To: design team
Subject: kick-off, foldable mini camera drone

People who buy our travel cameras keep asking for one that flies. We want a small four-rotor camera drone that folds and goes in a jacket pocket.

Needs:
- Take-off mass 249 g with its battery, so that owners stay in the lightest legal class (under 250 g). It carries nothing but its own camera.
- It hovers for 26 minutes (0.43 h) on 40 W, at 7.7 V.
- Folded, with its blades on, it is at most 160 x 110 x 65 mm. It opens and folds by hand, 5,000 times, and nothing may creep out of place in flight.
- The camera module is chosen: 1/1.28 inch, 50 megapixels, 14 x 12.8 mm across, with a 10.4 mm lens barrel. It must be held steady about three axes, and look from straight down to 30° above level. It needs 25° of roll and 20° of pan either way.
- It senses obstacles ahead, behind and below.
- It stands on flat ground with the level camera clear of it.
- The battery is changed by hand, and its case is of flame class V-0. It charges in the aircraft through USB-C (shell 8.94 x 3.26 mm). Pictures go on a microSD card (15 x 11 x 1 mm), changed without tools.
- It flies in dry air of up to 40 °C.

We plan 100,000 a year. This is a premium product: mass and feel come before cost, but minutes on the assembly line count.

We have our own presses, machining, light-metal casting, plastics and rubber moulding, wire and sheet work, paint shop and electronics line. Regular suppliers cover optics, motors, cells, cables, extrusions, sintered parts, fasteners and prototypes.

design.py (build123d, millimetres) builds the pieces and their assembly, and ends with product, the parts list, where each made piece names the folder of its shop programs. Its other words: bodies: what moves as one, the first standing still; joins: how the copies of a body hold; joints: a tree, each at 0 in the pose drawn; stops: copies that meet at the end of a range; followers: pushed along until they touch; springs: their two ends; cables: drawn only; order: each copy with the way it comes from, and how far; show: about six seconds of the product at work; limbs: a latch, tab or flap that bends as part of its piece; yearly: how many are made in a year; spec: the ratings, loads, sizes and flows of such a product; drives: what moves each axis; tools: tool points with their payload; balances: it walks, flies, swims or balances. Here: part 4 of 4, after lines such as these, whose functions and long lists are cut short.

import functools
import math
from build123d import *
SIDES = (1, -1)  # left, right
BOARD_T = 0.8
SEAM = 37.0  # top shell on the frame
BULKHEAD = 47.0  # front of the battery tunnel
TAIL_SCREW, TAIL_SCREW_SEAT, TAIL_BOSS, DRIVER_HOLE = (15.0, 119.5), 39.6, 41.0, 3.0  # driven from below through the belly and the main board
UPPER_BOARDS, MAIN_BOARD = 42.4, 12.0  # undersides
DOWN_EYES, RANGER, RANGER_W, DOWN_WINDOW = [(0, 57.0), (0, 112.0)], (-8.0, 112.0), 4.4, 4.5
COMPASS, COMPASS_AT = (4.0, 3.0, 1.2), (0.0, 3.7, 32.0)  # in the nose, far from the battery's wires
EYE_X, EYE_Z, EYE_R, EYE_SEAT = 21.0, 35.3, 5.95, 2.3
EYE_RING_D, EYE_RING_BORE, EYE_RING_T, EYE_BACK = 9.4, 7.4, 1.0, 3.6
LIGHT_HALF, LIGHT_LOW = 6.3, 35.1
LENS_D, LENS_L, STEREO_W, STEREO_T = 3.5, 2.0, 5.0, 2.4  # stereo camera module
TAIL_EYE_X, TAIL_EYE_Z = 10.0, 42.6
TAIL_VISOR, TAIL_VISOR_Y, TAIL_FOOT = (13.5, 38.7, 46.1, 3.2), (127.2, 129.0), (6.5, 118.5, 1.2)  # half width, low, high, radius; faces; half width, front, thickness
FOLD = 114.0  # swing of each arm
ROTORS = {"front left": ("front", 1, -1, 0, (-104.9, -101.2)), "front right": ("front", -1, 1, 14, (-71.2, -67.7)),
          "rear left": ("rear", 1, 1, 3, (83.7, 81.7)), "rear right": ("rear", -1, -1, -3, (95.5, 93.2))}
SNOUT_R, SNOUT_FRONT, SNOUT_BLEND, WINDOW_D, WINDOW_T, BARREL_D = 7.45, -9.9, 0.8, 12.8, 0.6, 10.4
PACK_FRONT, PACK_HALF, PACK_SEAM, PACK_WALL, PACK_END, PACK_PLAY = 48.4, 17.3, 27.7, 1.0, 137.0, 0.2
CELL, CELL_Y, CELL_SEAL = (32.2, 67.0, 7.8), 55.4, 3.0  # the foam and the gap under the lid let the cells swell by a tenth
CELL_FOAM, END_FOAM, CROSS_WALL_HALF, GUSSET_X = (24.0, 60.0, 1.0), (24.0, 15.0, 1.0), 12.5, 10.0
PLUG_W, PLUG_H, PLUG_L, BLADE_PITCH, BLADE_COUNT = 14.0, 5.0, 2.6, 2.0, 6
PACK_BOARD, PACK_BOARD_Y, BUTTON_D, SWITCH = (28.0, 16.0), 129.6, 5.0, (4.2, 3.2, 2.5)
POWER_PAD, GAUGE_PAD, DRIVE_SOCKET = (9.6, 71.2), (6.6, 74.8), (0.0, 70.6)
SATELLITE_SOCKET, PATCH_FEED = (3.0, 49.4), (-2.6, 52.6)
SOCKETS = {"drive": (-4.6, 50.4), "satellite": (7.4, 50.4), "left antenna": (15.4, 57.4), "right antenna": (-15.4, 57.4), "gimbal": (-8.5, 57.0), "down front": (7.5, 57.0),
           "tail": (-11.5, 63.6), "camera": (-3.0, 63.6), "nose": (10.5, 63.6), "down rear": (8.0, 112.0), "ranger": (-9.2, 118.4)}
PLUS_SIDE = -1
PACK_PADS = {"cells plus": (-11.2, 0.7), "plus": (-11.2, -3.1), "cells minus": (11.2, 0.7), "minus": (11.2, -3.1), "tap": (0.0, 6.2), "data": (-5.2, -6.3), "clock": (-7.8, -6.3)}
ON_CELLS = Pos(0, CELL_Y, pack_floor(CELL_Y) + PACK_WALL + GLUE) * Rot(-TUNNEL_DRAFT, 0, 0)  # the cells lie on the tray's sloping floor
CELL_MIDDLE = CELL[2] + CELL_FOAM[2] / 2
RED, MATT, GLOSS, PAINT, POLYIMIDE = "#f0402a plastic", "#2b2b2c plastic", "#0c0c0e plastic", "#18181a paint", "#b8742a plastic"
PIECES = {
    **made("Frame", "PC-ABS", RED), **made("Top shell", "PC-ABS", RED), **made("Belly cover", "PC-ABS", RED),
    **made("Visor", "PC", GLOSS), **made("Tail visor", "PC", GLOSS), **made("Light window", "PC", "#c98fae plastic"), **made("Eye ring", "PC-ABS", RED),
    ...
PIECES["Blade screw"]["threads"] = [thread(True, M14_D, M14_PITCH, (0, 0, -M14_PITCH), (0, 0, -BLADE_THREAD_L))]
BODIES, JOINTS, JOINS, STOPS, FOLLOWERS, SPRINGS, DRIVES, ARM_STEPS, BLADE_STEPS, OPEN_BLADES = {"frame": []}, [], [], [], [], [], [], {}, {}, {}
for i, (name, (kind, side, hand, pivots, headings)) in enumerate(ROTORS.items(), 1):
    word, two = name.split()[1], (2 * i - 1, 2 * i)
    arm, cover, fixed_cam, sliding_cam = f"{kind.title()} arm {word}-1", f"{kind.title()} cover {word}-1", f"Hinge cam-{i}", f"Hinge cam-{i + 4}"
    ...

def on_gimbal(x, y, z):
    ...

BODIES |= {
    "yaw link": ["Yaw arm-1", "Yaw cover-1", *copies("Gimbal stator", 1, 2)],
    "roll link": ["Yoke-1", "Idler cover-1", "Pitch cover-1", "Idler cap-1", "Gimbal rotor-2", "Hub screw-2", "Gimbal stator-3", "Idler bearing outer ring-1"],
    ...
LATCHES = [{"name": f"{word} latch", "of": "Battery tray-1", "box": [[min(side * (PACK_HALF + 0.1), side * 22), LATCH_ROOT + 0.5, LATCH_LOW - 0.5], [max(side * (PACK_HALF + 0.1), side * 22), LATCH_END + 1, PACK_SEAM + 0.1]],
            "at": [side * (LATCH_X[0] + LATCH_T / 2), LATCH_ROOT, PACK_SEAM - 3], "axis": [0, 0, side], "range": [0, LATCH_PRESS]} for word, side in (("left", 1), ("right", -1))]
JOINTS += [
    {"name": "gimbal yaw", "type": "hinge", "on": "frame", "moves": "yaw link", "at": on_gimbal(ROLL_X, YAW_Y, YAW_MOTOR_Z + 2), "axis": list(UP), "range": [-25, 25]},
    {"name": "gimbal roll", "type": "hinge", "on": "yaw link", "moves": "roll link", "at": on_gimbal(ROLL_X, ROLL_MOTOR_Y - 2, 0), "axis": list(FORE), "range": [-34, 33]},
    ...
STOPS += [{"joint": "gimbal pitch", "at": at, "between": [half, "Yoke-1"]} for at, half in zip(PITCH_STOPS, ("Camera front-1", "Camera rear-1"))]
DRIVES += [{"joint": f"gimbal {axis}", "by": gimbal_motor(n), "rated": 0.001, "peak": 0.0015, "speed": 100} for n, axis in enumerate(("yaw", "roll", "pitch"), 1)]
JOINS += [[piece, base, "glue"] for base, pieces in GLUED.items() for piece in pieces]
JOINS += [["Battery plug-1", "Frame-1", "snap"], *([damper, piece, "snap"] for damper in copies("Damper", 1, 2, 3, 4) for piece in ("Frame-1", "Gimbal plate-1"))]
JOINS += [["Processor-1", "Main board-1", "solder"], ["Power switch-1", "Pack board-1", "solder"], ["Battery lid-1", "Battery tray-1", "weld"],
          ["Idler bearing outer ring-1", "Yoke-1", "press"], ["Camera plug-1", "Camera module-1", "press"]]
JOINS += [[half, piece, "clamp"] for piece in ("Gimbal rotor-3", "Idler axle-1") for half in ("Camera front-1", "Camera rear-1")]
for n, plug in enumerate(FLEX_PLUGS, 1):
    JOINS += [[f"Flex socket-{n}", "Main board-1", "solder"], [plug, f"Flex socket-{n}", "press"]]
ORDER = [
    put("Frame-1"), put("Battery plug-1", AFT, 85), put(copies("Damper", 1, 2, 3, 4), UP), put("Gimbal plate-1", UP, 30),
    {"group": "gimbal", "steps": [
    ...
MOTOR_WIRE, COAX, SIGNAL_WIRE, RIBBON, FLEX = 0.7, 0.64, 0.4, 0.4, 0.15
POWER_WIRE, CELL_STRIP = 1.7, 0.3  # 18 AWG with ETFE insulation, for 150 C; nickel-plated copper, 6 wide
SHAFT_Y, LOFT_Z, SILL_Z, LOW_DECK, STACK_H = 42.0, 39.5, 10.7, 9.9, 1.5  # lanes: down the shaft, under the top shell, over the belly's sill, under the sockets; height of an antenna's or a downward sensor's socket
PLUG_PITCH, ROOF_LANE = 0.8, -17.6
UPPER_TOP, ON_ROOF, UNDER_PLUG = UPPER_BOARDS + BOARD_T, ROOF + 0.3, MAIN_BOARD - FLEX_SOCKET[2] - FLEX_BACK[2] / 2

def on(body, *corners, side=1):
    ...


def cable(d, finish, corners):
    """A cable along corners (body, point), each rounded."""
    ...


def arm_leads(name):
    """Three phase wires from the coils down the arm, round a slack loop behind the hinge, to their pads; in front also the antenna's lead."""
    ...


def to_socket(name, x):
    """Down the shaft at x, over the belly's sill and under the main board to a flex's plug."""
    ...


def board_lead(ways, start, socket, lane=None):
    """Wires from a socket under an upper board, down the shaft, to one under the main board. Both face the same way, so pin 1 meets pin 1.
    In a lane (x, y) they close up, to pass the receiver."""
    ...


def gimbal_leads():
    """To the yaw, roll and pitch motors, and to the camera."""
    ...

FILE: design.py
def sensor_leads():
    """The fingers of the nose flex and the tail flex, and the downward sensors' own tails."""
    lamp, (x, y, z) = (LIGHT_LOW + SEAM) / 2, COMPASS_AT
    eyes = [on("frame", (EYE_X, EYE_BACK + STEREO_T, EYE_Z), (EYE_X, 8, EYE_Z), (18, 10.5, LOFT_Z), side=side) for side in SIDES]
    fingers = [eyes[1], on("frame", (x, y, z + COMPASS[2]), (x, y, z + 2), (x + 3, 8, LOFT_Z)), on("frame", (0, 2.05, lamp), (0, 3, lamp), (4, 6, LOFT_Z)), eyes[0]]
    ways = []
    for k, finger in enumerate(fingers):
        lane = SOCKETS["nose"][0] + 0.7 * (k - 2)
        ways.append(finger + on("frame", (lane, 13 - k / 2, LOFT_Z)) + to_socket("nose", lane))
    for side in SIDES:
        lane, y = ROOF_LANE + 0.4 * side, TAIL_SCREW[1] - 4.5 - 0.4 * side
        ways.append(on("frame", (TAIL_EYE_X, TAIL_VISOR_Y[0] - STEREO_T, TAIL_EYE_Z), (TAIL_EYE_X, 121, TAIL_EYE_Z), (9, y, ON_ROOF), side=side)
                    + on("frame", (lane, y, ON_ROOF), (lane, BULKHEAD + 1 + 0.4 * side, LOFT_Z)) + to_socket("tail", SOCKETS["tail"][0] + 0.4 + 0.4 * side))
    for (x, y), wide, name in zip([*DOWN_EYES, RANGER], (STEREO_W, STEREO_W, RANGER_W), ("down front", "down rear", "ranger")):
        (u, v), z = SOCKETS[name], MAIN_BOARD - STACK_H - FLEX / 2
        ways.append(on("frame", (x + math.copysign(wide / 2, u - x), y, z), (x + math.copysign(4, u - x), y, z), (u, v - 0.5, z)))
    return [cable(FLEX, POLYIMIDE, way) for way in ways]


def plug_leads(side, colour):
    """One pole and one wire of the gauge's bus, from the battery plug to the drive board."""
    y, z = BULKHEAD - PLUG_L - POWER_WIRE / 2, UPPER_BOARDS - POWER_WIRE / 2
    return [cable(POWER_WIRE, colour, on("frame", (4, y, PACK_SEAM), (POWER_PAD[0], y, z), (*POWER_PAD, z), side=side)),
            cable(SIGNAL_WIRE, "white rubber", on("frame", (1, y + 0.65, PACK_SEAM), (1, y + 0.65, ON_ROOF - 0.4), (7.9, BULKHEAD + 1, ON_ROOF - 0.4), (7.9, 70, ON_ROOF),
                                                  (*GAUGE_PAD, ON_ROOF), (*GAUGE_PAD, UPPER_BOARDS), side=side))]


def pack_leads():
    """A welded strip joins the cells in series, and only a sense wire leaves it. Two more strips run to the board;
    from there wires run forward to the socket, the heavy ones in the grooves between the cells."""
    def by_cells(*corners, side=1):
        """Corners from the front of the stack's middle plane."""
        return on("battery", *((ON_CELLS * Pos(x, y, CELL_MIDDLE + z)).position for x, y, z in corners), side=side)

    pads = {name: (x, PACK_BOARD_Y - BOARD_T, PACK_SEAM - y) for name, (x, y) in PACK_PADS.items()}
    tabs, seal, groove, corner = CELL[1] + CELL_SEAL, (CELL[2] + CELL_FOAM[2]) / 2, 15.3, CELL_MIDDLE - 0.6
    link = [(10, tabs - 1, 0.2 - seal), (10, tabs - 1, 0), (-10, tabs - 1, 0), (-10, tabs - 1, seal - 0.2)]
    u, y, w = pads["tap"]
    leads = [cable(CELL_STRIP, POLYIMIDE, by_cells(*link)), cable(SIGNAL_WIRE, "white rubber", by_cells((0, tabs - 1, 0)) + on("battery", (u, y - 1.6, w + 2), (u, y, w)))]
    for side, pole, colour, bus in ((PLUS_SIDE, "plus", "red rubber", "clock"), (-PLUS_SIDE, "minus", "black rubber", "data")):
        (u, y, w), level = pads[bus], -seal if side == PLUS_SIDE else seal
        to_socket = on("battery", (groove, PACK_FRONT + 3, PACK_SEAM - 0.4), (PLUG_W / 2, PACK_FRONT + 3, PACK_SEAM), side=side)
        leads += [cable(CELL_STRIP, POLYIMIDE, by_cells((10, tabs, level), (10, tabs + 1, level), side=side) + on("battery", pads[f"cells {pole}"])),
                  cable(POWER_WIRE, colour, on("battery", pads[pole]) + by_cells((groove, CELL[1] + 1.8, 0), side=side) + to_socket),
                  cable(SIGNAL_WIRE, "white rubber", on("battery", (u, y, w), (u, y - 2.2 - 0.3 * side, w)) + by_cells((15.6, tabs - 0.8, corner), (15.6, -3.6, corner), side=side)
                        + on("battery", *((x, PACK_FRONT + 3.4, PACK_SEAM + 1.4) for x in (13, PLUG_W / 2)), side=side))]
    return leads


# Rails
#   7.7 V, 17.5 A peak: two cells -> strips -> pack board (25 A fuse, protection, balancing, gauge, main switch) -> power wires -> socket and plug -> power wires -> drive board.
#   7.7 V, 1.3 A: drive board -> 12-way lead, with four throttle lines and the gauge's bus -> main board. The USB-C charger feeds 1.2 A back the same way.
#   3.3 V and 0.9 V, 3 A each: converters on the main board. The drive board's controllers have a 3.3 V regulator of their own.
# Loads and sensors
#   Rotor motors, 4 A each: six-step bridges on the drive board, three phase wires through each arm's hinge. The power button cuts them in the pack.
#   Gimbal motors, 0.3 A each, and their Hall sensors: three STSPIN233 and the flight controller's inputs, by the gimbal flex through the yaw and roll joints.
#   Camera and its inertial sensor: processor, four MIPI lanes in the ribbon through all three joints and the hollow axle.
#   Six stereo cameras: processor, a MIPI lane and an enable line each, by the nose flex, the tail flex and two tails of their own.
#   Compass, nose lamp and range sensor: flight controller. Satellite receiver: 4-way lead. Antennas: radio, coaxial leads.
CABLES = [*(lead for name in ROTORS for lead in arm_leads(name)), *gimbal_leads(), *sensor_leads(), *board_lead(12, DRIVE_SOCKET, "drive", (-6, 65.6)),
          *board_lead(4, SATELLITE_SOCKET, "satellite"), *plug_leads(PLUS_SIDE, "red rubber"), *plug_leads(-PLUS_SIDE, "black rubber"), *pack_leads()]

SPIN = [f"{name} spin" for name in ROTORS]
product = {
    "name": "Folding camera drone", "yearly": 100000, "pieces": PIECES, "bodies": BODIES, "joins": JOINS, "joints": JOINTS, "stops": STOPS,
    "followers": FOLLOWERS, "springs": SPRINGS, "limbs": LATCHES, "drives": DRIVES, "cables": CABLES, "order": ORDER, "balances": True,
    "tools": [{"on": "Camera window-1", "at": on_gimbal(0, SNOUT_FRONT, 0), "payload_kg": 0}],
    "show": [{"move": {"front left fold": FOLD, "front right fold": FOLD}, "seconds": 1},
             {"move": {"rear left fold": FOLD, "rear right fold": FOLD}, "seconds": 1},
             {"move": OPEN_BLADES, "seconds": 0.6},
             {"move": {**dict.fromkeys(SPIN, 720), "gimbal pitch": -90, "gimbal yaw": 20}, "seconds": 1.3, "steady": True},
             {"move": {**dict.fromkeys(SPIN, 1440), "gimbal pitch": 15, "gimbal yaw": -20, "gimbal roll": 15}, "seconds": 1.3, "steady": True},
             {"move": {**dict.fromkeys(SPIN, 2160), "gimbal pitch": 0, "gimbal yaw": 0, "gimbal roll": -15}, "seconds": 1.3, "steady": True}],
    # size: with the blades laid close along the arms; watts and hours: hovering
    "spec": {"size": [94, 142, 55], "grams": 249, "volts": 7.7, "watts": 40, "run_hours": 0.43},
}
